Pilots who film landscapes, coastlines and long structures from the air need a small camera aircraft that stays up for most of half an hour and sends live pictures from several kilometres away. They fly by the picture from the nose, so no blade may show in it. They bring their own battery and straps, carry the aircraft in a car with its propellers on, and repair it in the field.

The product is a 13-inch long-range FPV quadcopter, sold wired and ready for its battery. We expect to sell 500 a year. It flies in dry air and lands on a mat or hard, flat ground.

| Need | Target or limit |
|---|---|
| Propeller class | 13 inch (330 mm) |
| Battery, pilot's own | 1.7 kg, up to 180 × 80 mm in plan, eight lithium cells, 29.6 V, 12 Ah |
| Battery fixings | two 20 mm straps; XT60 plug |
| Lift | 41 N from each rotor, in short bursts |
| Hover time on that battery | at least 25 min |
| Mass without battery | at most 2.2 kg |
| Room in the car, propellers on, no battery | 900 wide × 800 long × 200 mm high |
| Camera | 19 mm wide format, M2 side screws |
| Picture | 100° wide, free of blades |
| Camera tilt | level to at least 35° up, set by hand |
| Video and control range | 10 km in open country |
| Air temperature | up to 40 °C |
| Field repair | a broken arm changed with hand tools, without soldering |
| Works cost | under €500 |

The designer's answer:

**What the air asks for**

I set 1.73 kg as my own goal for the aircraft without its battery, but I size it for 2.02 kg, which is what I estimate with metal arms and glass-epoxy plates. With the 1.7 kg pack that is 3.72 kg, or 36.5 N, so each rotor hovers at 9 N. Full throttle gives 4 × 41 = 164 N, 4.5 times the weight. The 41 N at the end of an arm is the load that sizes the frame.

**Keeping blades out of the picture and off the battery**

The pack lies on top, level with the propellers, so the discs must stay clear of its 80 mm width. I put the motors about 230 mm either side of the centre line. The discs then come no nearer than 65 mm to it, 25 mm clear of the pack.

A square layout of that width has its front motors 230 mm ahead of the centre. Seen from the lens, the disc's edge then lies about 45° off the axis, inside the 50° half picture. So I pull the front motors back to 56 mm behind the lens, and sweep the rear arms aft. The disc's edge is now 60° off the axis with the camera level, and about 58° at the worst tilt. Front and rear axes are 358 mm apart, which leaves 28 mm between the tips. Over the discs the aircraft is 792 mm wide and 688 mm long.

**Arms that can be changed**

One frame plate with four arms would be simple, but one broken arm would scrap it. A moulded shell needs large tools that 500 a year would hardly repay. I choose flat pieces routed from sheet, with four separate arms. A left arm is a right arm turned over, so there are two shapes.

The rear arm is the worse case. From the motor to the edge of the clamp plate is 265 mm, so the moment is 41 × 0.265 = 10.9 N m. There the arm is 22.2 mm wide and 8 mm thick: 10,900 / (22.2 × 8² / 6) = 46 MPa. Reckoned at 20 mm wide, as it is 185 mm from the motor, it bends about 4.3 mm in aluminium. At 6 mm thick the stress would be 82 MPa and the deflection 10 mm. Phenolic laminate, at about 8 GPa, would bend some 37 mm. Carbon laminate is about as stiff as aluminium and much lighter, but thick sheet costs several times as much. The cost aim decides: painted 6061-T6 for the arms and the clamp plate.

The roots are gripped between a 3 mm bottom plate and the clamp plate. The arm prises them apart with about 41 × 327 / 62 = 216 N, shared by three M3 bolts. All bolts come in from below, into press nuts or the short standoffs. To change an arm, one undoes the motor's four screws, cuts the ties, takes out three bolts and draws the arm out sideways. The motor stays on its leads.

The camera cheeks are phenolic laminate: cheap, light and insulating beside the wiring. The bottom and top plates carry the arms' loads, so they are glass-epoxy laminate, which insulates too but is much stronger, as noted below.

**Height of the body**

The boards stand on the clamp plate, whose top is 11 mm above the bottom plate. Speed controller, heat sink, flight controller, grommets and nuts need most of the rest, and the 25 mm stack screws end 33 mm above the bottom plate. A 35 mm bay leaves them 2 mm under the top plate.

**Rotors**

A motor of 380 rpm per volt sits straight under each propeller: 380 × 29.6 = 11,250 rpm unloaded, and about 8,500 rpm at full lift. A gear would add mass, noise and wear for nothing. I estimate 0.25 N m at the 9 N hover, so 41 N takes about 1.15 N m. The motor gives 0.025 N m an ampere: 0.6 N m steady at 24 A, and 1.25 N m at its 50 A peak.

The stator is bought wound, 43 mm across and 12 mm high. Base and bell cap are turned and milled aluminium, the flux ring is turned mild steel, and the shaft is hardened and ground stainless steel. Two shielded 6 × 15 × 5 bearings sit 17 mm apart between centres. Lift pulls the shaft up through its end washer, an O-ring and a shim onto the lower bearing, which backs on a shoulder. The O-ring gives a little under that pull, so end play at full lift needs a test.

The propellers have three blades and are moulded in glass-filled nylon, 1,000 a year of each hand. Two hands cancel the torque. A flanged M6 lock nut clamps each hub on a grooved seat.

**Current and heat**

At full lift each motor draws about 46 A at a duty of 0.9, so the pack gives some 166 A. The XT60 plug is rated at 60 A. The speed controller therefore limits the pack to 180 A at once and brings it down to 60 A within 2 s. I leave out a main fuse, since a blown one would drop the aircraft.

Two 1,000 µF cans lie just behind the speed controller. At 24 A a motor the board sheds an estimated 19 W, so a finned aluminium sink lies on twelve transistors. Four three-phase bridges need 24: the other twelve and their cooling aren't in the model yet, and must be laid out before release. Three 16 AWG leads run along the top of each arm, under three ties on a front arm and four on a rear one. The 12 AWG battery leads are tied at the clamp plate and again at the tail holder, to keep a tug on the plug off the solder; a pull test must show that they don't slip.

**Nose and tail**

The camera hangs between the cheeks in two soft inserts. One screw a side is the pivot; the other runs in an arc that allows 40°. The 2.5 W video transmitter is in the rear bay, and its antenna, 122.5 mm long, stands behind the battery. Two receiver antennas lie across the tail. The two tail holders are printed in PA12, as their hollow shapes would need costly tools.

**Putting it together**

The arms drop over four bolts in the bottom plate, and the clamp plate closes them. Then come motors and feet, the speed controller with its soldering, the flight controller, the nose, the long standoffs and the tail. The top plate closes the body, with ten screws, and gives access to the boards again. Propellers are fitted after the motors' directions have been tested.

**Check against the brief**

- Propeller class: met, 330 mm.
- Battery and fixings: met. The pack clears the discs by 25 mm, the top plate has waists for the straps, and the plug is an XT60.
- Lift of 41 N: to be tested. The estimated 1.15 N m and 166 A are only 8% under the limits of 1.25 N m and 180 A, and the XT60 is rated at 60 A. I still need measured thrust and torque, and the maker's 2 s rating for the plug.
- Hover: to be tested. At an estimated 18 A, 12 Ah × 0.8 / 18 A = 32 min.
- Mass: to be weighed. The estimate of 2.02 kg is under 2.2 kg, but 290 g over my own goal, the price of aluminium arms and, for some 45 g of it, of glass-epoxy plates.
- Room in the car: met, 792 × 688 × about 166 mm.
- Camera format: met, 19 mm between the inserts, with M2 side screws.
- Picture: met, about 116° free at the worst tilt.
- Tilt: met, 0 to 40°.
- Range: to be tested.
- 40 °C: to be tested, once all 24 transistors and their cooling are laid out. I estimate a 55 K rise on the speed controller in moving air, so 95 °C; it cuts back at 110 °C.
- Arm change: met, seven screws and no soldering.
- Cost: not costed; the bought parts and the machining still need quotes. Routed sheet, aluminium in place of carbon, two arm shapes and printed holders serve it.

Weak spots remain. In phenolic laminate the bottom and top plates would have an estimated lasting-strength margin of only 1.2 at 41 N on one arm, and a crack there could drop the aircraft on someone. Glass-epoxy laminate is about three times as strong, which brings the estimate to 1.2 × 3 = 3.6 for some 45 g more. Before release both plates must still pass a fatigue test. The rear arms ring at an estimated 28 Hz, which the rotors pass as they spin up, so the arms' swing there has to be measured before release. The motors are open to rain. The lowest screw heads clear the ground by only 6 mm, so landings on a mat and on hard ground are still to be tried.

design.py (build123d, millimetres) builds the pieces and their assembly, and ends with product, the parts list, where each made piece names the folder of its shop programs. Its other words: bodies: what moves as one, the first standing still; joins: how the copies of a body hold; joints: a tree, each at 0 in the pose drawn; holds_by: the pair that keeps a setting, or hand, or load; flexible: thin and springy; stops: copies that meet at the end of a range; cables: drawn only; order: each copy with the way it comes from, and how far; show: about six seconds of the product at work; in_place: wound, tied or threaded where it sits; yearly: how many are made in a year; spec: the ratings, loads, sizes and flows of such a product; drives: what moves each axis; tools: tool points with their payload; balances: it walks, flies, swims or balances. Part 1 of 2:

FILE: design.py
"""13-inch long-range FPV quadcopter. The nose points to -x, the left side to -y."""
import math

from build123d import *


# ---------------------------------------------------------------- frame
PLATE_T, ARM_T, CHEEK_T, PAD_T = 3, 8, 3.5, 2.5
FOOT_H = 11
BAY_H = 35  # between bottom plate and top plate
DECK = FOOT_H  # top of the bottom plate, underside of the arms
BELLY = DECK - PLATE_T
ARM_TOP = DECK + ARM_T
CLAMP_TOP = ARM_TOP + PLATE_T
ROOF = DECK + BAY_H
TOP = ROOF + PLATE_T
M2_HOLE, M3_HOLE, M4_HOLE, PRESS_NUT_HOLE = 2.2, 3.2, 4.3, 4.2
INSIDE_R = 1.2  # smallest inside corner of a routed plate

FRONT_MOTOR, FRONT_SWEEP = (-93, 231), 105.5  # right side; the arm's angle from +x
REAR_MOTOR, REAR_SWEEP = (265, 230), 42.5
ARM_W, ARM_TAPER = 15, 0.027  # width at the motor's axis, and its growth a millimetre
MOTOR_PCD, SHAFT_CLEAR = 30, 11  # 4 x M4 on a 30 mm circle
ROOT_GAP, ROOT_NOTCH_R = 0.15, 1.8  # the roots meet at the centre line, round a bolt

NOSE_POST, FRONT_POST, REAR_POST, TAIL_POST = (-120, 22), (-50, 22.5), (36.5, 24.5), (183.5, 17.5)
CENTRE_POSTS = [(-85.5, 0), (87.5, 0)]
FRONT_BOLT, REAR_BOLT = (-30.5, 37), (71, 33)
FRONT_KEY, REAR_KEY = (-30, 0), (41, 0)
STACK_X, STACK_PITCH = 3.5, 30.5  # the 30.5 x 30.5 board pattern
POST_D, POST_WAIST, POST_END, POST_BLEND, POST_TAP, POST_DRILL = 6, 5, 5, 3, 8.5, 10.5
TONGUE = (73, 10)  # end and half width of the clamp plate's tongue, to which the capacitors are tied

# Half outlines, from the nose to the tail: x, y, corner radius
TOP_EDGE = [(-133, 7, 4), (-141, 13, 1.5), (-141, 19, 6), (-133, 27, 10), (-117, 30, 2), (-109, 23, 12), (-67, 23, 15), (-56, 29.5, 5), (-47, 29.5, 5), (-40, 24.5, 10),
            (21, 24.5, 15), (31, 31.5, 4), (41, 31.5, 4), (51, 23.5, 15), (154, 21, 8), (162, 26.5, 2), (193, 21.5, 3), (193, 12, 2), (186, 9.5, 5), (174, 9, 3), (170, 4, 3)]
CLAMP_EDGE = [(-42, 7, 3), (-56.5, 15, 3), (-56.5, 31, 4), (-49.5, 41.5, 2), (-28, 45, 2), (-15, 25, 6), (23, 25, 8), (44, 43, 2), (77, 42.5, 2), (81, 30, 3), (58.5, TONGUE[1], 2.5), (*TONGUE, 2)]
BOTTOM_EDGE = [(-148, 1.5, 2), (-146.5, 5, 3), (-148, 8.5, 3), (-146.5, 12, 3), (-149, 16, 2), (-144.5, 23.5, 6), (-118, 29, 3), (-107, 21, 8), (-78, 21, 5), (-72, 24.5, 5), (-58, 25.5, 2),
               *CLAMP_EDGE[2:9], (82, 28, 4), (86, 22.5, 4), (154, 21, 6), (162, 26.5, 2), (191, 22, 4), (191, 9, 2), (188, 5, 3)]
PAD_EDGE = [(-44, 18, 2), (-40, 23.5, 3), (40, 23.5, 2), (44, 27, 1), (53, 22.5, 10), (121, 20.5, 3), (137, 3, 3)]
PAD_NOTCH_D, PAD_HOLE_D, RIB_PITCH, RIB_W, RIB_H = 11, 9, 2.4, 1.2, 0.5

# Windows on the right side; each has its mirror image on the left
NOSE_WINDOWS = [[(-124, 3.5), (-118, 8.5), (-98, 11.5), (-91, 3.5)], [(-77, 4), (-76.5, 8.5), (-72, 10.5), (-67, 10), (-60, 4)]]
PAD_WINDOWS = [[(-25, 14.5), (-8, 4.5), (10, 14.5)], [(35, 4.5), (42, 15), (72, 11.5), (79, 4.5)], [(92.5, 4), (94, 10.5), (122, 10.5), (127, 4)]]
CROSS_WINDOWS = [[(-39, -12.5), (-17, 0), (-39, 12.5)], [(23, -12.5), (23, 12.5), (1, 0)]]  # on the centre line
TAIL_WINDOW = [(138, 4), (153, 4), (159, 11), (132, 11)]
BOTTOM_WINDOWS = [[(-112, 4), (-92, 4), (-96, 9), (-108, 9)], [(-81, 4), (-64, 4), (-64, 11), (-73, 11), (-76, 7.5), (-81, 7.5)], [(70, 4), (83, 4), (83, 9), (75, 12)],
                  [(92, 3), (113, 3), (113, 7), (97, 7), (92, 11)], [(152, 3), (168, 3), (174, 8), (171, 11), (166, 7), (152, 7)]]
CAMERA_WINDOW = [(-139, -4), (-134, -9), (-120, -9), (-120, 9), (-134, 9), (-139, 4)]
SPARE_HOLES, SPARE_D = [(101, 13), (105, 11), (108, 15), (157, 11), (160.5, 13), (163, 16)], 2  # for other transmitters

# Arm roots in the frame's coordinates, from one flank of the arm round to the other
FRONT_ROOT = [(-56.5, 31, 4), (-56.5, 15, 3), (-42, 7, 3), (-42, ROOT_GAP, 1), (-20, ROOT_GAP, 1), (-16.5, 9, 3), (-15.5, 25.5, 2), (-28, 45, 2)]
REAR_ROOT = [(22.5, 23.5, 2), (23, 10, 3), (32, ROOT_GAP, 2), (51, ROOT_GAP, 1), (51, 9, 3), (63, 14, 5), (81, 30, 3)]
# Windows that take weight out of the roots, between the plates
FRONT_POCKET = [(-44, 15), (-36, 6.5), (-24, 6), (-21.5, 11), (-21, 24), (-26, 30), (-42, 28)]
REAR_POCKET = [(27.5, 18), (28, 11.5), (34, 6), (45.5, 6), (46, 12), (59, 18), (66, 25), (59, 33), (48, 28), (42, 18)]
FRONT_FLANKS, REAR_FLANKS = (-196, -193), (-300, -265)  # where each flank ends, from the motor's axis
ARM_TIP = [(-24, 8, 12), (-13, 19, 6), (0, 11, 9), (12, 19.5, 6), (17.5, 11, 2), (21, 11, 2), (29.5, 2, 1.5)]
TIP_WINDOW = [(17, -6), (26.5, 0), (17, 6)]

# Camera cheeks: x, and height over the deck
CHEEK_Y = 14.5  # inner face
CHEEK_TABS, TAB_L, TOP_TAB_H, TAB_POCKET = (-130, -98), 12, 1.2, 1.5
TAB_PRESS, TAB_PLAY = 0.06, 0.1  # the tabs are tight along their slots, in both plates, and free across them
CHEEK_FRONT = [(-141, BAY_H, 2), (-148.5, 17, 3), (-146, 11.5, 3), (-149, 7, 2), (-149, 3.5, 2), (-145, 0, 1)]
CHEEK_REAR = [(-84, 0, 1), (-86, 8.5, 1.5), (-98.5, 13, 1.5), (-96.5, 21.5, 1.5), (-86, 25.5, 1.5), (-83, BAY_H, 1)]
CHEEK_WINDOWS = [[(-114, 6.5), (-98, 3.5), (-99.5, 7.5), (-107.5, 9.5), (-103, 19.5), (-108, 18.5)], [(-109, 24.5), (-99, 26.5), (-89, 29.5), (-89, 32), (-106.5, 32)]]
CHEEK_HOLE = (-144.5, 5)
PIVOT_X, PIVOT_H, CAMERA_TILT, CAMERA_MOST = -135.5, 19.5, 7, 40
INSERT_AF, INSERT_R, INSERT_PRESS, INSERT_FLANGE, INSERT_PROUD, INSERT_WELL, INSERT_FLOOR = 14, 3, 0.4, 17.5, 0.5, 9, 2.5
LOCK_R = 4  # the second screw runs in an arc under the pivot
CAMERA_W, CAMERA_FRONT, CAMERA_BACK, CAMERA_TAP, LENS_D, LENS_REACH = 19, 3, 11, 4.5, 15, 14  # 19 mm micro camera, M2 at the sides

# Feet under the motors
FOOT_FLANGE, FOOT_EAR, FOOT_TOP, FOOT_SOLE, FOOT_WALL = 1.8, 9, (29, 12), (24, 9), 2.5
SPACER_D, SPACER_H, SPACER_PRESS = 6, 1.5, 0.3  # the motor screws clamp through steel sleeves, which stick in the foot

# ---------------------------------------------------------------- motor 4312, 380 KV; heights over the arm
STATOR_D, STATOR_H, STATOR_Z, STATOR_BORE = 43, 12, 10.5, 19
TEETH, TOOTH_W, YOKE_D, SHOE_D, SLOT_OPENING = 12, 4, 25, 40, 2
POLES, MAGNET_W, MAGNET_H, AIR_GAP, MAGNET_BOND = 14, 7.5, 12.5, 0.25, 0.1  # glass beads in the adhesive keep the bond's thickness
MAGNET_TOP, COMB_H, COMB_PLAY = STATOR_Z + (STATOR_H + MAGNET_H) / 2, 3, 0.1  # the magnets butt on the cap, between its teeth
BASE_D, BASE_H, LUG_W, SHOULDER_D, TUBE_TOP, TUBE_BORE = 25, 5.5, 8.5, 22, 24, 12.5
BEARING_BORE, BEARING_D, BEARING_W, BEARING_RACE, BEARING_SHIELD = 6, 15, 5, 8.9, 9.4  # 696ZZ
BALL_D, BALL_PLAY = 2.4, 0.02
LOW_BEARING = 2
GLUE_GAP, LEAD_IN = 0.04, 0.4
BELL_D, RING_BORE, RING_Z, RING_TOP, RING_EDGE = 49, 46, 6, 25, 0.2  # the ring carries half a pole's 90 uWb at 1.6 T
RIM_TOP, RIM_BORE, SPIGOT_H, SPOKE_RISE, SPOKE_T = 28, 44, RING_TOP - MAGNET_TOP + COMB_H, 6, 2
SEAT_D, SEAT_Z, HUB_Z = 21, 38, 32
SPOKES, SPOKE_W, SPOKE_SLOT, SLOT_FROM, SLOT_FLOOR, WINDOW_D, WINDOW_R = 5, 6.4, 3, 13, 26, (23, 43.4), 2.2
SHAFT_D, COLLAR_D, SHAFT_SEAT, SHAFT_PRESS = 6, 8.5, 7, 0.03
FLANGE_D, FLANGE_H = 11, 2  # bears the pull of the propeller nut
SERRATIONS, SERRATION_H = 16, 0.5  # grooves in the seat, which grip the propeller
JOURNAL, BEARING_SEAT, STUD_D = 5.99, 14.99, 5.99  # g6, N7, h8: the shaft slides through both bearings, and the bell lifts off when its end screw is out
SHAFT_TOP, THREAD_FROM, RELIEF_W, RELIEF_D, END_TAP, END_DRILL = 61.5, 50, 2, 4.6, 7, 9
SHIM_T, ORING_CORD, ORING_ROOM, END_WASHER_T = 0.5, 1, 0.8, 0.8  # these take up the end play
SHAFT_END = LOW_BEARING - SHIM_T - ORING_ROOM
LEAD_D, LEAD_PITCH = 3, 3.05  # 16 AWG
END_D, END_X, END_BEND, SPLICE_X = 2, -15.5, 1.5, -25  # the winding's enamelled ends, and where the leads are soldered to them
SPLICE_FROM, SPLICE_TO, SPLICE_WALL = -32, -17, 0.3  # each splice has a sleeve of its own
SLEEVE_FROM, SLEEVE_TO, SLEEVE_WALL = -36, -17, 0.4
SPLICE_D, SPLICE_PITCH = LEAD_D + 0.1 + 2 * SPLICE_WALL, 4
SPLICES = [(k * SPLICE_PITCH, SPLICE_D / 2 + SLEEVE_WALL) for k in (-1, 0, 1)]  # y, z

# ---------------------------------------------------------------- propeller 13 x 10, three blades; heights over its seat
PROP_D, BLADES, TIP_R = 330, 3, 6.5
PROP_HUB_D, PROP_HUB_H, PROP_BORE, DRAFT = 22, 11, 6, 1  # the bore is reamed H7
CORING_W, CORING_PCD, CORING_ARC, CORING_H = 3, 13.5, 20, 8.5  # six pockets; a rib stands behind each blade
EDGE_LAND, CAMBER, ROOT_BLEND = 0.7, 0.04, 1.5
# radius; leading edge y, z; trailing edge y, z; thickness
BLADE = [(4, 7, 6, -7, 1.5, 4.6), (22, 11, 12.2, -10.8, 0.3, 4.8), (38, 12.7, 14.1, -11.8, -1.2, 4.2), (54, 13.2, 13.7, -11.7, -1.1, 3.7), (70, 12.9, 12.4, -11, -0.2, 3.3),
         (86, 12, 10.9, -9.8, 0.9, 2.9), (102, 10.8, 9.5, -8.6, 1.7, 2.5), (118, 9.4, 8.2, -7.3, 2.3, 2.2), (134, 7.9, 7.2, -6.2, 2.8, 1.9), (150, 6.2, 6.4, -5.2, 3.4, 1.6), (166, 4.3, 5.9, -4.3, 3.9, 1.3)]
AEROFOIL = [(0, 0), (0.05, 0.48), (0.15, 0.86), (0.3, 1), (0.5, 0.88), (0.75, 0.51), (1, 0)]  # share of the chord, share of the thickness
WASHER_D, WASHER_BORE, WASHER_T, WASHER_EDGE = 23, 6.1, 2.5, 0.6
# name: motor, sweep, side, propeller's angle, bell's angle, turning direction
ROTORS = {"front left": (FRONT_MOTOR, FRONT_SWEEP, -1, 8.5, -44, -1), "rear left": (REAR_MOTOR, REAR_SWEEP, -1, -10, -56, 1),
          "front right": (FRONT_MOTOR, FRONT_SWEEP, 1, 12.5, -105, 1), "rear right": (REAR_MOTOR, REAR_SWEEP, 1, 32.5, -80, -1)}
TIES, FRONT_TIE, REAR_TIE, TIE_LIFT = (-74, -135, -190), -191, -260, 3.2  # from the motor's axis
TIE_W, TIE_T, TIE_HEAD = 2.5, 1, (4.7, 4.5, 3.6)

# ---------------------------------------------------------------- electrics
BOARD_T, BOARD_HOLE, BOARD_R = 1.6, 4, 2
ESC_L, ESC_W, ESC_OFFSET = 46, 60, 2.5  # its middle lies aft of the stack's
PHASE_PADS, PHASE_Y, PHASE_LAND = (5.5, 12.5, 19.5), 27.8, (5, 3.4)
ESC_TAB, BATTERY_PAD, BATTERY_LAND = (28.5, 18), (22, 13.8), (10, 6.5)  # end and half width of the tab that takes the battery's leads and the capacitors
FET, FET_Y = (5, 6, 1), 22.45  # SON 5 x 6
FC_L = 38
GROMMET_D, ESC_GROMMET, FC_GROMMET = 6.5, (3, 2.2), (5.4, 1.5)  # heights below and above the board
# The heat sink is clamped between the grommets, and presses its pads onto the transistors
SINK_T, SINK_FLOOR, FIN_T, FIN_PITCH, FINS = 2.5, 1, 0.8, 2.8, (0, 1, 2, 5, 6, 7, 8)  # fins are counted from the edge, with a lane for the grommets
SINK_HALF, GAP_PAD = 25, (44, 5, 1.5)
SINK_CLEAR = 1  # from the battery's solder joints; the stack screws locate the sink
SINK_EDGE = [(-17, 6.4, 1.2), (-22.5, 6.4, 1), (-22.5, SINK_HALF, 1), (22.5, SINK_HALF, 1), (22.5, 18, 0.5), (BATTERY_PAD[0] - BATTERY_LAND[0] / 2 - SINK_CLEAR, 18, 1.2)]
PRESS_NUT_D, PRESS_NUT_H, PRESS_NUT_SHANK = 5.56, 1.5, 4.28  # KF2-M3; its knurl, 4.7 over the teeth, is drawn plain
ESC_Z = CLAMP_TOP + PRESS_NUT_H + ESC_GROMMET[0]
SINK_Z = ESC_Z + BOARD_T + ESC_GROMMET[1]
FC_Z = SINK_Z + SINK_FLOOR + FC_GROMMET[0]
SOCKET_L, SOCKET_H, PLUG_OUT, PLUG_GRIP = 4.2, 2.9, 2, 0.06  # JST SH, 1 mm pitch
ESC_SOCKET_X, FC_SOCKET_X, TAIL_SOCKET_Y = -ESC_L / 2 + 0.5, FC_L / 2 - 0.5, 5  # their mouths
CAP_D, CAP_L, CAP_LEAD, CAP_PITCH, CAP_RISE, CAP_REACH = 12.5, 40, 0.6, 5, 2.7, 4
CAPS, CAP_PAD, CAP_PAD_X = (25.5, 6.5), (22, 19, 3), 61  # two cans lie on foam tape, one on each side of the key bolt
PACK_VOLTS, BATTERY_KG, STEADY_AMPS, BURST_AMPS = 29.6, 1.7, 60, 180  # eight cells, 12 Ah; the pilot adds the pack and its two straps
THRUST, MOTOR_AMPS = 41, 24  # newtons of one propeller at 8,500 rpm, and a motor's steady current
HARNESS = {"VBAT": "red", "GND": "black", "M1": "white", "M2": "white", "M3": "white", "M4": "white", "CURRENT": "yellow", "TELEMETRY": "green"}
BATTERY_LEAD_D = 4.5  # 12 AWG
CAP_TIE, LEAD_TIE = (68, 14.8, 33.5), (176, -3, 44)  # the leads are tied to the clamp plate with the capacitors, and to the antenna holder
ANCHOR_TOP, ANCHOR_T, ANCHOR_W, ANCHOR_BAR, ANCHOR_REACH = 41, 3, 8, 6, 4  # the tongue that takes a pull on the plug
XT60, XT60_COVER, XT60_PITCH = (8.1, 15.7, 15), (8.1, 14.5, 9.5), 7.2
GRIP_W, GRIP_H, GRIP_DEPTH, GRIP_PITCH = 9, 9, 0.4, 2  # the sunk panel in each face of the plug, and the cover's grooves
XT60_AT, XT60_LEAN = (202.5, -4, 61.5), 23
VTX_X, VTX, VTX_PITCH, VTX_CASE_H, VTX_PORT = 132.5, (39, 26, 14.5), 20, 4.5, 8  # M2 on a 20 mm square
VTX_SCREWS, VTX_HEAD, VTX_LAMP, VTX_LAMP_PITCH, VTX_PANEL = (34, 21), 3.4, 1.6, 9, (33, 4, 0.4)
RECEIVER, RECEIVER_X = (16, 20, 4.5), 184

HOLDER_SPLIT, HOLDER_FRONT, HOLDER_HALF, HOLDER_ROOM, HOLDER_WALL, SLEEVE_BORE = 24.5, 177.5, 22, 10.5, 2.5, 6.1
HOLDER_BEND, HOLDER_BACK, HOLDER_BACK_HALF, HOLDER_RAKE, HOLDER_ROOF_FROM, HOLDER_CREST = 192, 211.5, 12, 4.5, 194, 199.5
HOLDER_SEAM, SEAM_W = 181, 1.2  # the crease down each flank, behind the nose
SMA_AT, ANTENNA_LEAN, SMA_HOLE, SMA_THREAD, SMA_AF, SMA_WASHER_T, SMA_NUT_T, SMA_SPARE = (206, 0, 49), 20, 6.7, 6.35, 8, 0.5, 1.6, 14  # SMA, 1/4-36
SMA_HEX_H, SMA_PLAY, SMA_COLLAR = 2, 0.1, 13  # the socket's hexagon lies in a pocket, which takes the antenna's torque
ANTENNA_L, ANTENNA_D, CAN_D, CAN_H = 122.5, 3.2, 12.5, 13
DIPOLES = [(199.5, 19, -7), (216, 16, 0)]  # x, z, turn
DIPOLE_L, DIPOLE_BOSS, DIPOLE_STEM, DIPOLE_TUBE, TONGUE_T = 152, (6, 24), (4, 6), 10, 3.5
DIPOLE_PRESS, DIPOLE_MOUTH, DIPOLE_FLARE = 0.2, 5.3, 25  # the soft boss is pushed in from above, between flared lips, with its stem in the leads' way

BOTTOM = (Align.CENTER, Align.CENTER, Align.MIN)
HANGING = (Align.CENTER, Align.CENTER, Align.MAX)


def both(*spots):
    """Each spot on the left and on the right."""
    return [(x, side * y) for x, y in spots for side in (-1, 1)]


def square(pitch, x=0):
    return both((x - pitch / 2, pitch / 2), (x + pitch / 2, pitch / 2))


LONG_POSTS = both(NOSE_POST, TAIL_POST) + CENTRE_POSTS
SHORT_POSTS = both(FRONT_POST, REAR_POST)
ARM_BOLTS = both(FRONT_BOLT, REAR_BOLT) + [FRONT_KEY, REAR_KEY]
STACK = square(STACK_PITCH, STACK_X)
MOTOR_HOLES = square(MOTOR_PCD / math.sqrt(2))


def outline(corners, radius=INSIDE_R):
    """A polygon with rounded corners: (x, y), or (x, y, radius)."""
    if sum(a[0] * b[1] - a[1] * b[0] for a, b in zip(corners, corners[1:] + corners[:1])) < 0:
        corners = corners[::-1]
    arcs = []
    for before, corner, after in zip(corners[-1:] + corners, corners, corners[1:] + corners[:1]):
        tip, r = Vector(*corner[:2]), corner[2] if corner[2:] else radius
        back, on = ((Vector(*other[:2]) - tip).normalized() for other in (before, after))
        half = math.radians(back.get_angle(on)) / 2
        arcs.append((tip + back * (r / math.tan(half)), tip + (back + on).normalized() * (r / math.sin(half) - r), tip + on * (r / math.tan(half))))
    edges = [edge for arc, following in zip(arcs, arcs[1:] + arcs[:1]) for edge in (Edge.make_three_point_arc(*arc), Edge.make_line(arc[2], following[0]))]
    with BuildSketch() as sketch:
        make_face(edges)
    return sketch.sketch


def flipped(corners):
    return [(x, -y, *rest) for x, y, *rest in reversed(corners)]


def whole(half):
    return outline(half + flipped(half))


def pairs(windows):
    return [outline(side) for window in windows for side in (window, flipped(window))]


def section(points):
    """The half section (radius, z) of a turned piece."""
    with BuildSketch(Plane.XZ) as sketch:
        Polygon(*points, align=None)
    return sketch.sketch


def hexagon(flats):
    with BuildSketch() as sketch:
        RegularPolygon(flats / 2, 6, major_radius=False, rotation=30)
    return sketch.sketch


def tab_slots():
    """Slots for the cheeks' tabs. A relief in each corner leaves the ends square, to bear on the tab."""
    with BuildSketch() as slots:
        with Locations(*both(*[(x, CHEEK_Y + CHEEK_T / 2) for x in CHEEK_TABS])):
            Rectangle(TAB_L, CHEEK_T + TAB_PLAY)
            with GridLocations(TAB_L - 2 * INSIDE_R, CHEEK_T + TAB_PLAY, 2, 2):
                Circle(INSIDE_R)
    return slots.sketch


def drill(spots, diameter):
    """Through holes along z, as a sketch."""
    with BuildSketch() as holes:
        with Locations(*spots):
            Circle(diameter / 2)
    return holes.sketch


# ================================================================ frame
def make_bottom_plate():
    with BuildPart() as plate:
        extrude(whole(BOTTOM_EDGE), PLATE_T)
        for window in [*pairs(BOTTOM_WINDOWS), outline(CAMERA_WINDOW), tab_slots()]:
            extrude(window, PLATE_T, mode=Mode.SUBTRACT)
        extrude(drill(LONG_POSTS + SHORT_POSTS + ARM_BOLTS, M3_HOLE), PLATE_T, mode=Mode.SUBTRACT)
        extrude(drill(STACK, M3_HOLE), PLATE_T, mode=Mode.SUBTRACT)  # the key's way to the stack screws
        extrude(drill(square(VTX_PITCH, VTX_X), M2_HOLE), PLATE_T, mode=Mode.SUBTRACT)
        extrude(drill(both(*SPARE_HOLES), SPARE_D), PLATE_T, mode=Mode.SUBTRACT)
    return plate.part


def make_clamp_plate():
    with BuildPart() as plate:
        extrude(whole(CLAMP_EDGE), PLATE_T)
        extrude(drill(SHORT_POSTS, M3_HOLE), PLATE_T, mode=Mode.SUBTRACT)
        extrude(drill(ARM_BOLTS + STACK, PRESS_NUT_HOLE), PLATE_T, mode=Mode.SUBTRACT)
    return plate.part


def make_top_plate():
    with BuildPart() as plate:
        extrude(whole(TOP_EDGE), PLATE_T)
        for window in [*pairs([*NOSE_WINDOWS, *PAD_WINDOWS, TAIL_WINDOW]), *map(outline, CROSS_WINDOWS)]:
            extrude(window, PLATE_T, mode=Mode.SUBTRACT)
        extrude(tab_slots(), TAB_POCKET, mode=Mode.SUBTRACT)  # blind, in the underside
        extrude(drill(LONG_POSTS + SHORT_POSTS, M3_HOLE), PLATE_T, mode=Mode.SUBTRACT)
    return plate.part


def arm_width(x):
    return ARM_W - ARM_TAPER * x


def arm(motor, sweep, root, pocket, flanks, bolts, key):
    """An arm along x, with the motor's axis at the origin. Turned over, it serves the left side."""
    frame = Plane((*motor, 0), (math.cos(math.radians(sweep)), math.sin(math.radians(sweep)), 0), (0, 0, 1))

    def own(x, y, *radius):
        spot = frame.to_local_coords(Vector(x, y))
        return (spot.X, spot.Y, *radius)

    outer, inner = [(x, side * arm_width(x) / 2, 4) for x, side in zip(flanks, (1, -1))]
    with BuildPart() as part:
        extrude(outline([*flipped(ARM_TIP)[::-1], *ARM_TIP[::-1], outer, *[own(*corner) for corner in root], inner]), ARM_T)
        for window in (TIP_WINDOW, [own(*corner, 3) for corner in pocket]):
            extrude(outline(window, ROOT_NOTCH_R), ARM_T, mode=Mode.SUBTRACT)
        extrude(drill([(0, 0)], SHAFT_CLEAR), ARM_T, mode=Mode.SUBTRACT)
        extrude(drill(MOTOR_HOLES, M4_HOLE), ARM_T, mode=Mode.SUBTRACT)
        extrude(drill([own(*bolt) for bolt in bolts], M3_HOLE), ARM_T, mode=Mode.SUBTRACT)
        extrude(drill([own(*key)], 2 * ROOT_NOTCH_R), ARM_T, mode=Mode.SUBTRACT)
    return part.part


def make_front_arm():
    return arm(FRONT_MOTOR, FRONT_SWEEP, FRONT_ROOT, FRONT_POCKET, FRONT_FLANKS, (FRONT_POST, FRONT_BOLT), FRONT_KEY)


def make_rear_arm():
    return arm(REAR_MOTOR, REAR_SWEEP, REAR_ROOT, REAR_POCKET, REAR_FLANKS, (REAR_POST, REAR_BOLT), REAR_KEY)


def insert_outline(across_flats):
    with BuildSketch() as sketch:
        RegularPolygon(across_flats / 2, 6, major_radius=False)
        fillet(sketch.vertices(), INSERT_R)
    return sketch.sketch


def make_cheek():
    """Lying flat: x as in the frame, y the height over the deck."""
    tab_roots = [(x + side * ((TAB_L + TAB_PRESS) / 2 + INSIDE_R), y) for x in CHEEK_TABS for side in (-1, 1) for y in (0, BAY_H)]
    with BuildPart() as cheek:
        extrude(outline(CHEEK_FRONT + CHEEK_REAR), CHEEK_T)
        with BuildSketch():
            for x in CHEEK_TABS:
                with Locations((x, (BAY_H + TOP_TAB_H - PLATE_T + 0.2) / 2)):
                    RectangleRounded(TAB_L + TAB_PRESS, BAY_H + TOP_TAB_H + PLATE_T - 0.2, 0.5)
        extrude(amount=CHEEK_T)
        extrude(drill(tab_roots, 2 * INSIDE_R), CHEEK_T, mode=Mode.SUBTRACT)  # reliefs beside the tabs
        for window in [*map(outline, CHEEK_WINDOWS), Pos(PIVOT_X, PIVOT_H) * Rot(0, 0, -CAMERA_MOST / 2) * insert_outline(INSERT_AF), drill([CHEEK_HOLE], M3_HOLE)]:
            extrude(window, CHEEK_T, mode=Mode.SUBTRACT)
    return cheek.part


def make_battery_pad():
    with BuildPart() as pad:
        extrude(whole(PAD_EDGE), PAD_T)
        with BuildSketch(Plane.XY.offset(PAD_T)):  # grooves between the ribs
            with GridLocations(0, RIB_PITCH, 1, 18):
                Rectangle(400, RIB_PITCH - RIB_W)
        extrude(amount=-RIB_H, mode=Mode.SUBTRACT)
        for window in [*pairs([*PAD_WINDOWS, TAIL_WINDOW]), *map(outline, CROSS_WINDOWS), drill(both(REAR_POST), PAD_NOTCH_D), drill(CENTRE_POSTS[1:], PAD_HOLE_D)]:
            extrude(window, PAD_T, mode=Mode.SUBTRACT)
    return pad.part


def post_profile(length):
    end, waist = POST_D / 2, POST_WAIST / 2
    half = [(end - 0.3, 0), (end, 0.3), (end, POST_END), (waist, POST_END + POST_BLEND)]
    return half + [(r, length - z) for r, z in reversed(half)]


def post(length):
    with BuildPart() as part:
        revolve(section([(0, 0), *post_profile(length), (0, length)]), Axis.Z)
        for plane in (Plane.XY.offset(length), Plane.XY.rotated((180, 0, 0))):
            with Locations(plane):
                Cylinder(1.5, POST_TAP, align=HANGING, mode=Mode.SUBTRACT)  # M3
                Cylinder(1.25, POST_DRILL, align=HANGING, mode=Mode.SUBTRACT)
    return part.part


def make_long_standoff():
    return post(BAY_H)


def make_short_standoff():
    return post(ROOF - CLAMP_TOP)


def make_foot():
    """z = 0 lies against the arm."""
    with BuildPart() as foot:
        with BuildSketch():
            for angle in (45, -45):
                SlotCenterToCenter(MOTOR_PCD, FOOT_EAR, rotation=angle)
            SlotOverall(FOOT_TOP[0] + 2, FOOT_TOP[1] + 2)
        extrude(amount=-FOOT_FLANGE)
        for size, z in ((FOOT_TOP, -FOOT_FLANGE), (FOOT_SOLE, -FOOT_H)):
            with BuildSketch(Plane.XY.offset(z)):
                RectangleRounded(*size, 4)
        loft()
        fillet(foot.edges().group_by(Axis.Z)[0], 1)
        for size, z in ((FOOT_TOP, 0), (FOOT_SOLE, FOOT_WALL - FOOT_H)):  # cored out
            with BuildSketch(Plane.XY.offset(z)):
                RectangleRounded(size[0] - 2 * FOOT_WALL, size[1] - 2 * FOOT_WALL, 1.5)
        loft(mode=Mode.SUBTRACT)
        extrude(drill(MOTOR_HOLES, SPACER_D - SPACER_PRESS), -FOOT_FLANGE, mode=Mode.SUBTRACT)
    return foot.part


def make_camera_insert():
    """z = 0 bears on the camera; the hexagon sits in the cheek."""
    inside = CHEEK_Y - CAMERA_W / 2
    length = inside + CHEEK_T + INSERT_PROUD
    with BuildPart() as insert:
        Cone(INSERT_FLANGE / 2 - inside * math.tan(math.radians(DRAFT)), INSERT_FLANGE / 2, inside, align=BOTTOM)
        extrude(Pos(0, 0, inside) * insert_outline(INSERT_AF + INSERT_PRESS), length - inside)
        chamfer(insert.edges().group_by(Axis.Z)[-1], INSERT_PROUD)
        with Locations((0, 0, INSERT_FLOOR)):
            Cone(INSERT_WELL / 2 - 0.5, INSERT_WELL / 2, length - INSERT_FLOOR, align=BOTTOM, mode=Mode.SUBTRACT)
        Cylinder(M2_HOLE / 2, INSERT_FLOOR, align=BOTTOM, mode=Mode.SUBTRACT)
        swing = CAMERA_MOST - math.degrees((M2_HOLE - 2) / LOCK_R)
        for width, z in ((M2_HOLE, 0), (4, INSERT_FLOOR)):  # the lock screw's slot, and the room for its head
            with BuildSketch(Plane.XY.offset(z)):
                SlotArc(Edge.make_circle(LOCK_R, start_angle=270 - swing / 2, end_angle=270 + swing / 2), width)
            extrude(amount=length, mode=Mode.SUBTRACT)
    return insert.part


SMA = Pos(SMA_AT) * Rot(0, ANTENNA_LEAN, 0)


def holder_plan(bend, back, back_half):
    return whole([(HOLDER_FRONT, HOLDER_HALF, 3), (bend, HOLDER_HALF, 2), (back, back_half, 1.5)]) - drill(both((HOLDER_SEAM, HOLDER_HALF)), SEAM_W)


def make_antenna_holder():
    """In the frame's coordinates."""
    slope = math.tan(math.radians(ANTENNA_LEAN))
    seat = lambda x: SMA_AT[2] - (x - SMA_AT[0]) * slope
    under = lambda x: seat(x) - HOLDER_WALL / math.cos(math.radians(ANTENNA_LEAN))
    with BuildPart() as holder:
        with BuildSketch(Plane.XZ):  # it rises behind the top plate to the socket's seat
            Polygon((HOLDER_FRONT, HOLDER_SPLIT), (HOLDER_BACK - HOLDER_RAKE, HOLDER_SPLIT), (HOLDER_BACK, seat(HOLDER_BACK)), (HOLDER_CREST, seat(HOLDER_CREST)),
                    (HOLDER_ROOF_FROM, ROOF), (HOLDER_FRONT, ROOF), align=None)
        extrude(amount=HOLDER_HALF, both=True)
        extrude(holder_plan(HOLDER_BEND, HOLDER_BACK, HOLDER_BACK_HALF), 2 * ROOF, mode=Mode.INTERSECT)
        for side in (-1, 1):  # shoulders
            split(bisect_by=Plane((0, side * HOLDER_HALF, ROOF), z_dir=(0, side * slope, 1)), keep=Keep.BOTTOM)
        with BuildSketch(Plane.XZ):  # for the socket and its lead, open to the front, and open above for the battery leads
            Polygon((HOLDER_FRONT - 1, HOLDER_SPLIT), (HOLDER_BACK - HOLDER_RAKE - 2, HOLDER_SPLIT), (HOLDER_BACK - 2, under(HOLDER_BACK - 2)), (HOLDER_CREST, under(HOLDER_CREST)),
                    (HOLDER_ROOF_FROM, ROOF - HOLDER_WALL), (HOLDER_ROOF_FROM, ROOF + 1), (HOLDER_FRONT - 1, ROOF + 1), align=None)
        extrude(amount=HOLDER_ROOM - 1, both=True, mode=Mode.SUBTRACT)
        with Locations((HOLDER_FRONT + ANCHOR_BAR / 2, 0, ANCHOR_TOP)):
            Box(ANCHOR_BAR, 2 * HOLDER_ROOM, ANCHOR_T, align=HANGING)
        with Locations((HOLDER_FRONT - ANCHOR_REACH / 2, LEAD_TIE[1], ANCHOR_TOP)):
            Box(ANCHOR_REACH, ANCHOR_W, ANCHOR_T, align=HANGING)
        with Locations(SMA * Pos(-1, 0, -1)):
            Box(SMA_COLLAR, 2 * HOLDER_ROOM - 1, HOLDER_WALL + SMA_HEX_H - 1, align=HANGING)
        extrude(SMA * Pos(0, 0, -HOLDER_WALL) * hexagon(SMA_AF + SMA_PLAY), -SMA_HEX_H - 4, mode=Mode.SUBTRACT)
        with Locations(SMA):
            Cylinder(SMA_HOLE / 2, HOLDER_WALL, align=HANGING, mode=Mode.SUBTRACT)
            with GridLocations(0, SMA_SPARE, 1, 2):  # for a socket with a flange
                Cylinder(M2_HOLE / 2, HOLDER_WALL + SMA_HEX_H, align=HANGING, mode=Mode.SUBTRACT)
        extrude(drill(both(TAIL_POST), SLEEVE_BORE), ROOF, mode=Mode.SUBTRACT)
    return holder.part


def dipole_place(x, z, turn):
    return Pos(x, 0, z) * Rot(0, 0, turn) * Rot(90, 0, 0)


def make_receiver_holder():
    """In the frame's coordinates."""
    (near_x, *_), (far_x, far_z, _) = DIPOLES
    with BuildPart() as holder:
        extrude(Pos(0, 0, DECK) * holder_plan(HOLDER_BEND - 1, near_x - 2, HOLDER_ROOM), HOLDER_SPLIT - DECK)
        with Locations(((HOLDER_BEND + far_x) / 2, 0, DECK)):
            Box(far_x - HOLDER_BEND, DIPOLE_BOSS[1] - 2, TONGUE_T, align=BOTTOM)
        with Locations(*[dipole_place(*dipole) for dipole in DIPOLES]):
            Cylinder(DIPOLE_TUBE / 2 - 0.1, DIPOLE_BOSS[1])
            Cylinder((DIPOLE_BOSS[0] - DIPOLE_PRESS) / 2, 2 * HOLDER_HALF, mode=Mode.SUBTRACT)
        with BuildSketch(*[dipole_place(*dipole) for dipole in DIPOLES]):
            lip, flare = DIPOLE_BOSS[0] / 3, DIPOLE_TUBE * math.tan(math.radians(DIPOLE_FLARE))
            half = [(DIPOLE_MOUTH / 2, 0), (DIPOLE_MOUTH / 2, lip), (DIPOLE_MOUTH / 2 + flare, lip + DIPOLE_TUBE)]
            Polygon(*half, *[(-x, y) for x, y in reversed(half)], align=None)
        extrude(amount=DIPOLE_BOSS[1] / 2 + 1, both=True, mode=Mode.SUBTRACT)
        with Locations((RECEIVER_X, 0, DECK + 1.5)):  # the receiver's bed
            Box(RECEIVER[0] + 1, 2 * HOLDER_ROOM, BAY_H, align=BOTTOM, mode=Mode.SUBTRACT)
        with Locations(((RECEIVER_X + far_x) / 2, 0, far_z - DIPOLE_STEM[0] / 2 - 0.3)):  # the way of the antennas' leads
            Box(far_x - RECEIVER_X, DIPOLE_STEM[0] + 1.5, BAY_H, align=BOTTOM, mode=Mode.SUBTRACT)
        extrude(drill(both(TAIL_POST), SLEEVE_BORE), ROOF, mode=Mode.SUBTRACT)
    return holder.part


# ================================================================ motor
BASE_OUTSIDE = [(SHOULDER_D / 2, BASE_H), (SHOULDER_D / 2, STATOR_Z), ((STATOR_BORE - GLUE_GAP) / 2, STATOR_Z), ((STATOR_BORE - GLUE_GAP) / 2, TUBE_TOP - LEAD_IN),
                ((STATOR_BORE - GLUE_GAP) / 2 - LEAD_IN, TUBE_TOP)]
BASE_TOP_SEAT = [(BEARING_SEAT / 2 + LEAD_IN, TUBE_TOP), (BEARING_SEAT / 2, TUBE_TOP - LEAD_IN), (BEARING_SEAT / 2, TUBE_TOP - BEARING_W), (TUBE_BORE / 2, TUBE_TOP - BEARING_W)]
BASE_LOW_SEAT = [(BEARING_SEAT / 2 + LEAD_IN, 0), (BEARING_SEAT / 2, LEAD_IN), (BEARING_SEAT / 2, LOW_BEARING + BEARING_W), (TUBE_BORE / 2, LOW_BEARING + BEARING_W)]


def make_motor_base():
    with BuildPart() as base:
        with BuildSketch() as plan:
            Circle(BASE_D / 2)
            for angle in (45, -45):
                SlotCenterToCenter(MOTOR_PCD, LUG_W, rotation=angle)
            fillet([v for v in plan.vertices() if abs(math.hypot(v.X, v.Y) - BASE_D / 2) < 0.01 and abs(v.Y) > 1], 2.2)
        extrude(amount=BASE_H)
        revolve(section([(0, BASE_H), *BASE_OUTSIDE, (0, TUBE_TOP)]), Axis.Z)
        revolve(section([(0, 0), *BASE_LOW_SEAT, *BASE_TOP_SEAT[::-1], (0, TUBE_TOP)]), Axis.Z, mode=Mode.SUBTRACT)
        extrude(drill(MOTOR_HOLES, 4), BASE_H, mode=Mode.SUBTRACT)  # M4
    return base.part


def make_stator_core():
    with BuildPart() as core:
        with BuildSketch(Plane.XY.offset(STATOR_Z)):
            Circle(STATOR_D / 2)
            Circle(SHOE_D / 2, mode=Mode.SUBTRACT)
            with PolarLocations(STATOR_D / 2, TEETH, 180 / TEETH):
                Rectangle(6, SLOT_OPENING, mode=Mode.SUBTRACT)
            with PolarLocations(SHOE_D / 4 + 0.2, TEETH):
                Rectangle(SHOE_D / 2, TOOTH_W)
            Circle(YOKE_D / 2)
            Circle(STATOR_BORE / 2, mode=Mode.SUBTRACT)
        extrude(amount=STATOR_H)
    return core.part


def make_stator_winding():
    """A coil on each tooth, the wires that link them, and the three ends."""
    middle = STATOR_Z + STATOR_H / 2
    with BuildPart() as coil:
        for radius, build in ((YOKE_D / 2 + 0.2, 1.2), (SHOE_D / 2 - 0.8, 2.7)):
            with BuildSketch(Plane.YZ.offset(radius)):
                with Locations((0, middle)):
                    RectangleRounded(TOOTH_W + 2 * build, STATOR_H + 2 * build, build + 1.2)
        loft()
        with Locations((STATOR_D / 2, 0, middle)):
            Box(STATOR_D, TOOTH_W, STATOR_H, mode=Mode.SUBTRACT)
    with BuildPart() as winding:
        with PolarLocations(0, TEETH):
            add(coil.part)
        with Locations((0, 0, STATOR_Z - 2.6)):
            Cylinder(-END_X + 1.8, 1.8, align=BOTTOM)
            Cylinder(-END_X - 1.4, 1.8, align=BOTTOM, mode=Mode.SUBTRACT)
        for y, z in SPLICES:
            with BuildLine():
                FilletPolyline((SPLICE_X, y, z), (END_X, y, z), (END_X, y, STATOR_Z - 2), radius=END_BEND)
            with BuildSketch(Plane.YZ.offset(SPLICE_X)):
                with Locations((y, z)):
                    Circle(END_D / 2)
            sweep()
    return winding.part


def make_flux_ring():
    with BuildPart() as ring:
        with Locations((0, 0, RING_Z)):
            Cylinder(BELL_D / 2, RING_TOP - RING_Z, align=BOTTOM)
            Cylinder(RING_BORE / 2, RING_TOP - RING_Z, align=BOTTOM, mode=Mode.SUBTRACT)
        chamfer(ring.edges().filter_by(GeomType.CIRCLE).group_by(Axis.Z)[-1], RING_EDGE)
    return ring.part


def make_magnet():
    with BuildPart() as magnet:
        with BuildSketch(Plane.XY.offset(MAGNET_TOP)):
            Circle(RING_BORE / 2 - MAGNET_BOND)
            Circle(STATOR_D / 2 + AIR_GAP, mode=Mode.SUBTRACT)
            Rectangle(RING_BORE, MAGNET_W, align=(Align.MIN, Align.CENTER), mode=Mode.INTERSECT)
        extrude(amount=-MAGNET_H)
    return magnet.part


SPIGOT_R = (RING_BORE - GLUE_GAP) / 2
CAP_TOP = [(SEAT_D / 2 - 0.3, SEAT_Z), (SEAT_D / 2, SEAT_Z - 0.3), (SEAT_D / 2, RIM_TOP + SPOKE_RISE), (RIM_BORE / 2 + 0.7, RIM_TOP), (BELL_D / 2 - 0.7, RIM_TOP), (BELL_D / 2, RIM_TOP - 0.7)]
CAP_SPIGOT = [(SPIGOT_R - 0.3, RING_TOP - SPIGOT_H), (SPIGOT_R, RING_TOP - SPIGOT_H + 0.3), (SPIGOT_R, RING_TOP), (BELL_D / 2, RING_TOP)]
CAP_HOLLOW = [(RIM_BORE / 2, RING_TOP - SPIGOT_H), (RIM_BORE / 2, RIM_TOP - SPOKE_T), (SEAT_D / 2 - 1, HUB_Z), (SHAFT_SEAT / 2 + LEAD_IN, HUB_Z), (SHAFT_SEAT / 2, HUB_Z + LEAD_IN)]


def cap_windows():
    with BuildSketch() as windows:
        Circle(WINDOW_D[1] / 2)
        Circle(WINDOW_D[0] / 2, mode=Mode.SUBTRACT)
        with PolarLocations(BELL_D / 4, SPOKES):
            Rectangle(BELL_D / 2, SPOKE_W, mode=Mode.SUBTRACT)
        fillet([v for v in windows.vertices() if abs(v.Y) > 0.01], WINDOW_R)
    return windows.sketch


def make_bell_cap():
    with BuildPart() as cap:
        revolve(section([(SHAFT_SEAT / 2, SEAT_Z), *CAP_TOP, *CAP_SPIGOT[::-1], *CAP_HOLLOW]), Axis.Z)
        extrude(cap_windows(), SEAT_Z, mode=Mode.SUBTRACT)
        with Locations((0, 0, MAGNET_TOP)), PolarLocations(RIM_BORE / 2, POLES):  # a notch for each magnet
            Box(MAGNET_W, MAGNET_W + COMB_PLAY, COMB_H, align=HANGING, mode=Mode.SUBTRACT)
        with BuildSketch(Plane.XY.offset(SLOT_FLOOR - 0.2)):  # a slot makes each spoke a pair of ribs
            with PolarLocations(SLOT_FROM + BELL_D / 4, SPOKES):
                SlotOverall(BELL_D / 2, SPOKE_SLOT)
        extrude(amount=SEAT_Z, mode=Mode.SUBTRACT)
        with Locations((0, 0, SEAT_Z)), PolarLocations(SEAT_D / 4 + 1, SERRATIONS):
            Box(SEAT_D / 2, SERRATION_H * math.sqrt(2), SERRATION_H * math.sqrt(2), rotation=(45, 0, 0), mode=Mode.SUBTRACT)
    return cap.part


PRESS_R = (SHAFT_SEAT + SHAFT_PRESS) / 2
SHAFT_LOW = [(JOURNAL / 2 - LEAD_IN, SHAFT_END), (JOURNAL / 2, SHAFT_END + LEAD_IN), (JOURNAL / 2, TUBE_TOP), (COLLAR_D / 2, TUBE_TOP), (COLLAR_D / 2, HUB_Z - FLANGE_H), (FLANGE_D / 2, HUB_Z - FLANGE_H)]
SHAFT_THREAD = [(SHAFT_D / 2 - 0.6, SHAFT_TOP), (SHAFT_D / 2, SHAFT_TOP - 0.6), (SHAFT_D / 2, THREAD_FROM), (RELIEF_D / 2, THREAD_FROM), (RELIEF_D / 2, THREAD_FROM - RELIEF_W),
                (STUD_D / 2, THREAD_FROM - RELIEF_W)]  # M6, and its run-out
SHAFT_HIGH = [(STUD_D / 2, SEAT_Z - 0.3), (PRESS_R - 0.3, SEAT_Z - 0.3), (PRESS_R, SEAT_Z - 1), (PRESS_R, HUB_Z), (FLANGE_D / 2, HUB_Z)]


def make_shaft():
    with BuildPart() as shaft:
        revolve(section([(0, SHAFT_END), *SHAFT_LOW, *SHAFT_HIGH[::-1], *SHAFT_THREAD[::-1], (0, SHAFT_TOP)]), Axis.Z)
        with Locations((0, 0, SHAFT_END)):
            Cylinder(1.5, END_TAP, align=BOTTOM, mode=Mode.SUBTRACT)  # M3
            Cylinder(1.25, END_DRILL, align=BOTTOM, mode=Mode.SUBTRACT)
    return shaft.part


def make_prop_washer():
    with BuildPart() as washer:
        Cylinder(WASHER_D / 2, WASHER_T, align=BOTTOM)
        chamfer(washer.edges().group_by(Axis.Z)[-1], WASHER_EDGE)
        Cylinder(WASHER_BORE / 2, WASHER_T, align=BOTTOM, mode=Mode.SUBTRACT)
    return washer.part


# ================================================================ propellers
def blade_line(row, side):
    """Points from the leading to the trailing edge: the back (side 1), the face (-1) or the mean line (0)."""
    r, lead_y, lead_z, trail_y, trail_z, thick = row
    chord = lead_y - trail_y
    return [Vector(r, lead_y - u * chord, lead_z + u * (trail_z - lead_z) + 4 * CAMBER * chord * u * (1 - u) + side * (EDGE_LAND + t * (thick - EDGE_LAND)) / 2) for u, t in AEROFOIL]


def blade_section(row):
    back, face = (Edge.make_spline(blade_line(row, side), parameters=[u for u, _ in AEROFOIL]) for side in (1, -1))
    return Face(Wire([back, Edge.make_line(back @ 1, face @ 1), face, Edge.make_line(face @ 0, back @ 0)]))


def propeller(bored=True):
    """It turns anticlockwise, seen from above."""
    spare, slope = 2 * ROOT_BLEND, math.tan(math.radians(DRAFT))
    with BuildPart() as blade:  # with its share of the hub
        loft([blade_section(row) for row in BLADE])
        with BuildSketch():  # the rounded tip
            with Locations((PROP_D / 2, 0)):
                Rectangle(TIP_R + 2, 4 * TIP_R)
            with Locations((PROP_D / 2 - TIP_R, 0)):
                Circle(TIP_R, mode=Mode.SUBTRACT)
        extrude(amount=PROP_HUB_H, mode=Mode.SUBTRACT)
        with Locations((0, 0, -spare)):
            Cone(PROP_HUB_D / 2 + spare * slope, PROP_HUB_D / 2 - (PROP_HUB_H + spare) * slope, PROP_HUB_H + 2 * spare, align=BOTTOM, rotation=(0, 0, 180))
        fillet(blade.faces().filter_by(GeomType.CONE)[0].inner_wires()[0].edges(), ROOT_BLEND)
        Cylinder(PROP_HUB_D / 2 + ROOT_BLEND, spare, align=HANGING, mode=Mode.SUBTRACT)  # the blend runs out on the hub's end faces
        with Locations((0, 0, PROP_HUB_H)):
            Cylinder(PROP_HUB_D / 2 + ROOT_BLEND, spare, align=BOTTOM, mode=Mode.SUBTRACT)
        for side in (-1, 1):
            split(bisect_by=Plane.YZ.rotated((0, 0, side * (90 - 180 / BLADES))), keep=Keep.TOP)
    with BuildPart() as prop:
        add([blade.part.rotate(Axis.Z, k * 360 / BLADES, transform=True) for k in range(BLADES)])
        with BuildSketch():
            for k in range(2 * BLADES):
                middle = (k + 0.5) * 180 / BLADES
                SlotArc(Edge.make_circle(CORING_PCD / 2, start_angle=middle - CORING_ARC / 2, end_angle=middle + CORING_ARC / 2), CORING_W)
        extrude(amount=CORING_H, dir=(0, 0, 1), taper=DRAFT / 2, mode=Mode.SUBTRACT)
        if bored:
            Cylinder(PROP_BORE / 2, PROP_HUB_H, align=BOTTOM, mode=Mode.SUBTRACT)
    return prop.part


def make_propeller_ccw():
    return propeller()


def make_propeller_cw():
    return mirror(propeller(), Plane.XZ)

# ================================================================ boards
ESC_HOLES = square(STACK_PITCH, -ESC_OFFSET)
CAP_HOLES = [(x, y + side * CAP_PITCH / 2) for x, y in both(CAPS) for side in (-1, 1)]  # plus and minus of each can


def make_speed_controller():
    with BuildPart() as board:
        extrude(whole([(-ESC_L / 2, ESC_W / 2, BOARD_R), (ESC_L / 2, ESC_W / 2, BOARD_R), (ESC_L / 2, ESC_TAB[1]), (*ESC_TAB, BOARD_R)]), BOARD_T)
        extrude(drill(ESC_HOLES, BOARD_HOLE), BOARD_T, mode=Mode.SUBTRACT)
        extrude(drill(CAP_HOLES, CAP_LEAD + 0.3), BOARD_T, mode=Mode.SUBTRACT)
    return board.part


def fin_gaps():
    """The gaps between the heat sink's fins: middle and width."""
    fins = sorted(side * (SINK_HALF - FIN_T / 2 - k * FIN_PITCH) for k in FINS for side in (-1, 1))
    return [((a + b) / 2, b - a - FIN_T) for a, b in zip(fins, fins[1:])]


def make_heat_sink():
    """In the speed controller's coordinates, with its fins along the flight."""
    with BuildPart() as sink:
        extrude(whole(SINK_EDGE), SINK_T)
        for y, width in fin_gaps():
            with Locations((0, y, SINK_FLOOR)):
                Box(ESC_L, width, SINK_T, align=BOTTOM, mode=Mode.SUBTRACT)
        extrude(drill(ESC_HOLES, M3_HOLE), SINK_T, mode=Mode.SUBTRACT)
    return sink.part


def make_flight_controller():
    with BuildPart() as board:
        with BuildSketch():
            RectangleRounded(FC_L, FC_L, BOARD_R)
        extrude(amount=BOARD_T)
        extrude(drill(square(STACK_PITCH), BOARD_HOLE), BOARD_T, mode=Mode.SUBTRACT)
    return board.part


# ================================================================ bought parts
def make_ring(bore, outside, height):
    with BuildPart() as ring:
        Cylinder(outside / 2, height, align=BOTTOM)
        Cylinder(bore / 2, height, align=BOTTOM, mode=Mode.SUBTRACT)
    return ring.part


def make_bearing_ring(outer):
    """The outer ring with its shields and its row of balls, or the inner ring with their groove."""
    with BuildPart() as ring:
        add(make_ring(BEARING_SHIELD, BEARING_D, BEARING_W) if outer else make_ring(BEARING_BORE, BEARING_RACE, BEARING_W))
        with Locations((0, 0, BEARING_W / 2)):
            Torus((BEARING_BORE + BEARING_D) / 4, BALL_D / 2 + (0 if outer else BALL_PLAY), mode=Mode.ADD if outer else Mode.SUBTRACT)
    return ring.part


def make_block(*size):
    with BuildPart() as block:
        Box(*size, align=BOTTOM)
    return block.part


def make_button_screw(d, length):
    """ISO 7380."""
    head, high, key = {2: (3.5, 1.3, 1.3), 3: (5.7, 1.65, 2), 4: (7.6, 2.2, 2.5)}[d]
    with BuildPart() as screw:
        with BuildSketch(Plane.XZ):
            with BuildLine():
                Polyline((0.2 * head + 0.1, high), (0, high), (0, -length), (0.38 * d, -length), (d / 2, 0.12 * d - length), (d / 2, 0), (head / 2, 0), (head / 2, 0.15 * high))
                RadiusArc((head / 2, 0.15 * high), (0.2 * head + 0.1, high), -0.6 * head)
            make_face()
        revolve(axis=Axis.Z)
        with BuildSketch(Plane.XY.offset(high)):
            RegularPolygon(key / 2, 6, major_radius=False)
        extrude(amount=-0.65 * high, mode=Mode.SUBTRACT)
    return screw.part


def make_press_nut():
    with BuildPart() as nut:
        Cylinder(PRESS_NUT_D / 2, PRESS_NUT_H, align=BOTTOM)
        Cylinder(PRESS_NUT_SHANK / 2, PRESS_NUT_H, align=HANGING)
        Cylinder(1.5, 6, mode=Mode.SUBTRACT)
    return nut.part


def make_lock_nut(d, flats, high, flange=0):
    """A nut with a nylon insert; DIN 6926 if it has a flange."""
    with BuildPart() as nut:
        with BuildSketch():
            RegularPolygon(flats / 2, 6, major_radius=False)
        extrude(amount=0.66 * high)
        Cylinder(0.47 * flats, high, align=BOTTOM)
        fillet(nut.edges().group_by(Axis.Z)[-1], 0.1 * flats)
        if flange:
            revolve(section([(0, 0), (flange / 2, 0), (flange / 2, 1.1), (flats / 2 - 0.2, 2.2), (0, 2.2)]), Axis.Z)
        Cylinder(d / 2, high, align=BOTTOM, mode=Mode.SUBTRACT)
    return nut.part


def make_o_ring():
    with BuildPart() as ring:
        Torus((SHAFT_D + ORING_CORD) / 2, ORING_CORD / 2)
    return ring.part


def make_grommet(below, above):
    """z = 0 is the board's underside."""
    with BuildPart() as grommet:
        with Locations((0, 0, -below)):
            Cylinder(GROMMET_D / 2, below + BOARD_T + above, align=BOTTOM)
        fillet(grommet.edges().filter_by(GeomType.CIRCLE), 0.6)
        Cylinder(GROMMET_D / 2, BOARD_T, align=BOTTOM, mode=Mode.SUBTRACT)
        Cylinder(BOARD_HOLE / 2, BOARD_T, align=BOTTOM)
        Cylinder(1.5, 4 * below, mode=Mode.SUBTRACT)
    return grommet.part


def make_cable_tie(x, lift=0):
    """Drawn tight round the arm and its three leads, x from the motor's axis; z = 0 is the arm's underside."""
    arm_half, lead_half, high = arm_width(x - TIE_W / 2) / 2, LEAD_PITCH + LEAD_D / 2, ARM_T + LEAD_D + lift + 0.2
    loop = lambda t: [(arm_half + t, -t, t + 0.05), (arm_half + t, ARM_T + t / 2 + 0.05, t + 0.05), (lead_half + t / 2, high + t, 1.2 + t)]
    with BuildPart() as tie:
        extrude(Plane.YZ * whole_about_y(loop(TIE_T)), TIE_W / 2, both=True)
        with Locations(Pos(0, lead_half + 1.5, high - 0.4) * Rot(-30, 0, 0)):
            Box(*TIE_HEAD, align=BOTTOM)
        extrude(Plane.YZ * whole_about_y(loop(0)), TIE_HEAD[0], both=True, mode=Mode.SUBTRACT)
    return tie.part


def whole_about_y(half):
    return outline(half + [(-x, y, r) for x, y, r in reversed(half)])


def make_bundle_tie(rounds, head):
    """Drawn tight round (y, z, diameter) of what it holds, with its head at (y, z)."""
    with BuildSketch() as bundle:
        for *spot, d in rounds:
            with Locations(tuple(spot)):
                Circle(d / 2)
        make_hull()
    with BuildPart() as tie:
        extrude(Plane.YZ * offset(bundle.sketch, TIE_T, mode=Mode.PRIVATE), TIE_W / 2, both=True)
        with Locations((0, *head)):
            Box(*TIE_HEAD)
        extrude(Plane.YZ * bundle.sketch, TIE_HEAD[0], both=True, mode=Mode.SUBTRACT)
    return tie.part


def make_capacitor_tie():
    _, y, z = CAP_TIE
    right = [(CAPS[1], ESC_Z + BOARD_T + CAP_RISE, CAP_D), (y, z, BATTERY_LEAD_D + 0.3), (TONGUE[1], ARM_TOP, 0.1)]
    return make_bundle_tie([(side * y, *rest) for y, *rest in right for side in (-1, 1)], (0, ARM_TOP - TIE_HEAD[2] / 2))


def make_lead_tie():
    _, y, z = LEAD_TIE
    leads = [(y + side * BATTERY_LEAD_D / 2, z + 0.2, BATTERY_LEAD_D + 0.6) for side in (-1, 1)]
    return make_bundle_tie(leads + [(y + side * ANCHOR_W / 2, ANCHOR_TOP - ANCHOR_T, 0.1) for side in (-1, 1)], (y, ANCHOR_TOP - ANCHOR_T - TIE_HEAD[2] / 2))


def make_splice_sleeve():
    """Along z, which is the motor's x. It is shrunk onto the lead, the splice and the winding's end."""
    inside = [((LEAD_D + 0.1) / 2, SPLICE_FROM), ((LEAD_D + 0.1) / 2, SPLICE_X + 2), (END_D / 2, SPLICE_X + 4), (END_D / 2, SPLICE_TO)]
    with BuildPart() as sleeve:
        revolve(section(inside + [(r + SPLICE_WALL, z) for r, z in reversed(inside)]), Axis.Z)
    return sleeve.part


def make_lead_sleeve():
    with BuildPart() as sleeve:
        with BuildSketch(Plane.YZ.offset(SLEEVE_FROM)):
            with Locations(SPLICES[1]):
                SlotCenterToCenter(2 * SPLICE_PITCH, SPLICE_D + 2 * SLEEVE_WALL)
                SlotCenterToCenter(2 * SPLICE_PITCH, SPLICE_D, mode=Mode.SUBTRACT)
        extrude(amount=SLEEVE_TO - SLEEVE_FROM)
    return sleeve.part


def make_solder_joint(land, lead):
    with BuildPart() as joint:
        Box(*land, lead + 0.2, align=BOTTOM)
        fillet(joint.edges().filter_by_position(Axis.Z, 1, 2 * lead), lead / 2 - 0.1)
    return joint.part


def make_socket(ways):
    """JST SH side-entry socket: its mouth is at x = 0 and faces +x; z = 0 lies on the board."""
    with BuildPart() as socket:
        Box(SOCKET_L, ways + 2, SOCKET_H, align=(Align.MAX, Align.CENTER, Align.MIN))
        with Locations((0, 0, 0.6)):
            Box(SOCKET_L - 1, ways + 0.6, SOCKET_H - 1, align=(Align.MAX, Align.CENTER, Align.MIN), mode=Mode.SUBTRACT)
    return socket.part


def make_plug(ways):
    with BuildPart() as plug:
        with Locations((0, 0, 0.6)):
            Box(SOCKET_L - 1, ways + 0.6 + PLUG_GRIP, SOCKET_H - 1, align=(Align.MAX, Align.CENTER, Align.MIN))
        with Locations((0, 0, 0.3)):
            Box(PLUG_OUT, ways + 2, SOCKET_H - 0.4, align=(Align.MIN, Align.CENTER, Align.MIN))
    return plug.part


def make_capacitor():
    """Lying along x; the origin is between its leads on the board's top."""
    with BuildPart() as capacitor:
        with BuildSketch(Plane.YZ.offset(CAP_REACH)):
            with Locations((0, CAP_RISE)):
                Circle(CAP_D / 2)
        extrude(amount=CAP_L)
        fillet(capacitor.edges().filter_by(GeomType.CIRCLE), 0.8)
        for y in (-CAP_PITCH / 2, CAP_PITCH / 2):
            with BuildLine():
                FilletPolyline((CAP_REACH + 1, y, CAP_RISE), (0, y, CAP_RISE), (0, y, -BOARD_T - 0.6), radius=1.2)
            with BuildSketch(Plane.YZ.offset(CAP_REACH + 1)):
                with Locations((y, CAP_RISE)):
                    Circle(CAP_LEAD / 2)
            sweep()
    return capacitor.part


def xt60_outline(thick, wide):
    return whole_about_y([(thick / 2, -wide / 2, 0.5), (thick / 2, wide / 2 - 2.6, 0.5), (thick / 2 - 2.6, wide / 2, 0.5)])


def make_battery_plug():
    """XT60, male; z = 0 is the back of its cover."""
    with BuildPart() as plug:
        extrude(Pos(0, 0, XT60_COVER[2]) * xt60_outline(*XT60[:2]), XT60[2])
        extrude(Pos(0, 0, XT60_COVER[2] + XT60[2]) * xt60_outline(XT60[0] - 1.6, XT60[1] - 1.6), -8, mode=Mode.SUBTRACT)
        with Locations(*[(0, y, XT60_COVER[2]) for _, y in both((0, XT60_PITCH / 2))]):
            Cylinder(1.75, XT60[2] - 1, align=BOTTOM)
        with Locations((0, -1, XT60_COVER[2] + XT60[2] / 2)), GridLocations(XT60[0], 0, 2, 1):
            Box(2 * GRIP_DEPTH, GRIP_W, GRIP_H, mode=Mode.SUBTRACT)
    return plug.part


def make_plug_cover():
    with BuildPart() as cover:
        extrude(xt60_outline(*XT60_COVER[:2]), XT60_COVER[2])
        extrude(drill(both((0, XT60_PITCH / 2)), BATTERY_LEAD_D + 0.2), XT60_COVER[2], mode=Mode.SUBTRACT)
        with Locations(*[(0, -1, k * GRIP_PITCH) for k in (1, 2, 3)]), GridLocations(XT60_COVER[0], 0, 2, 1):
            Box(2 * GRIP_DEPTH, GRIP_W, GRIP_PITCH / 2, mode=Mode.SUBTRACT)
    return cover.part
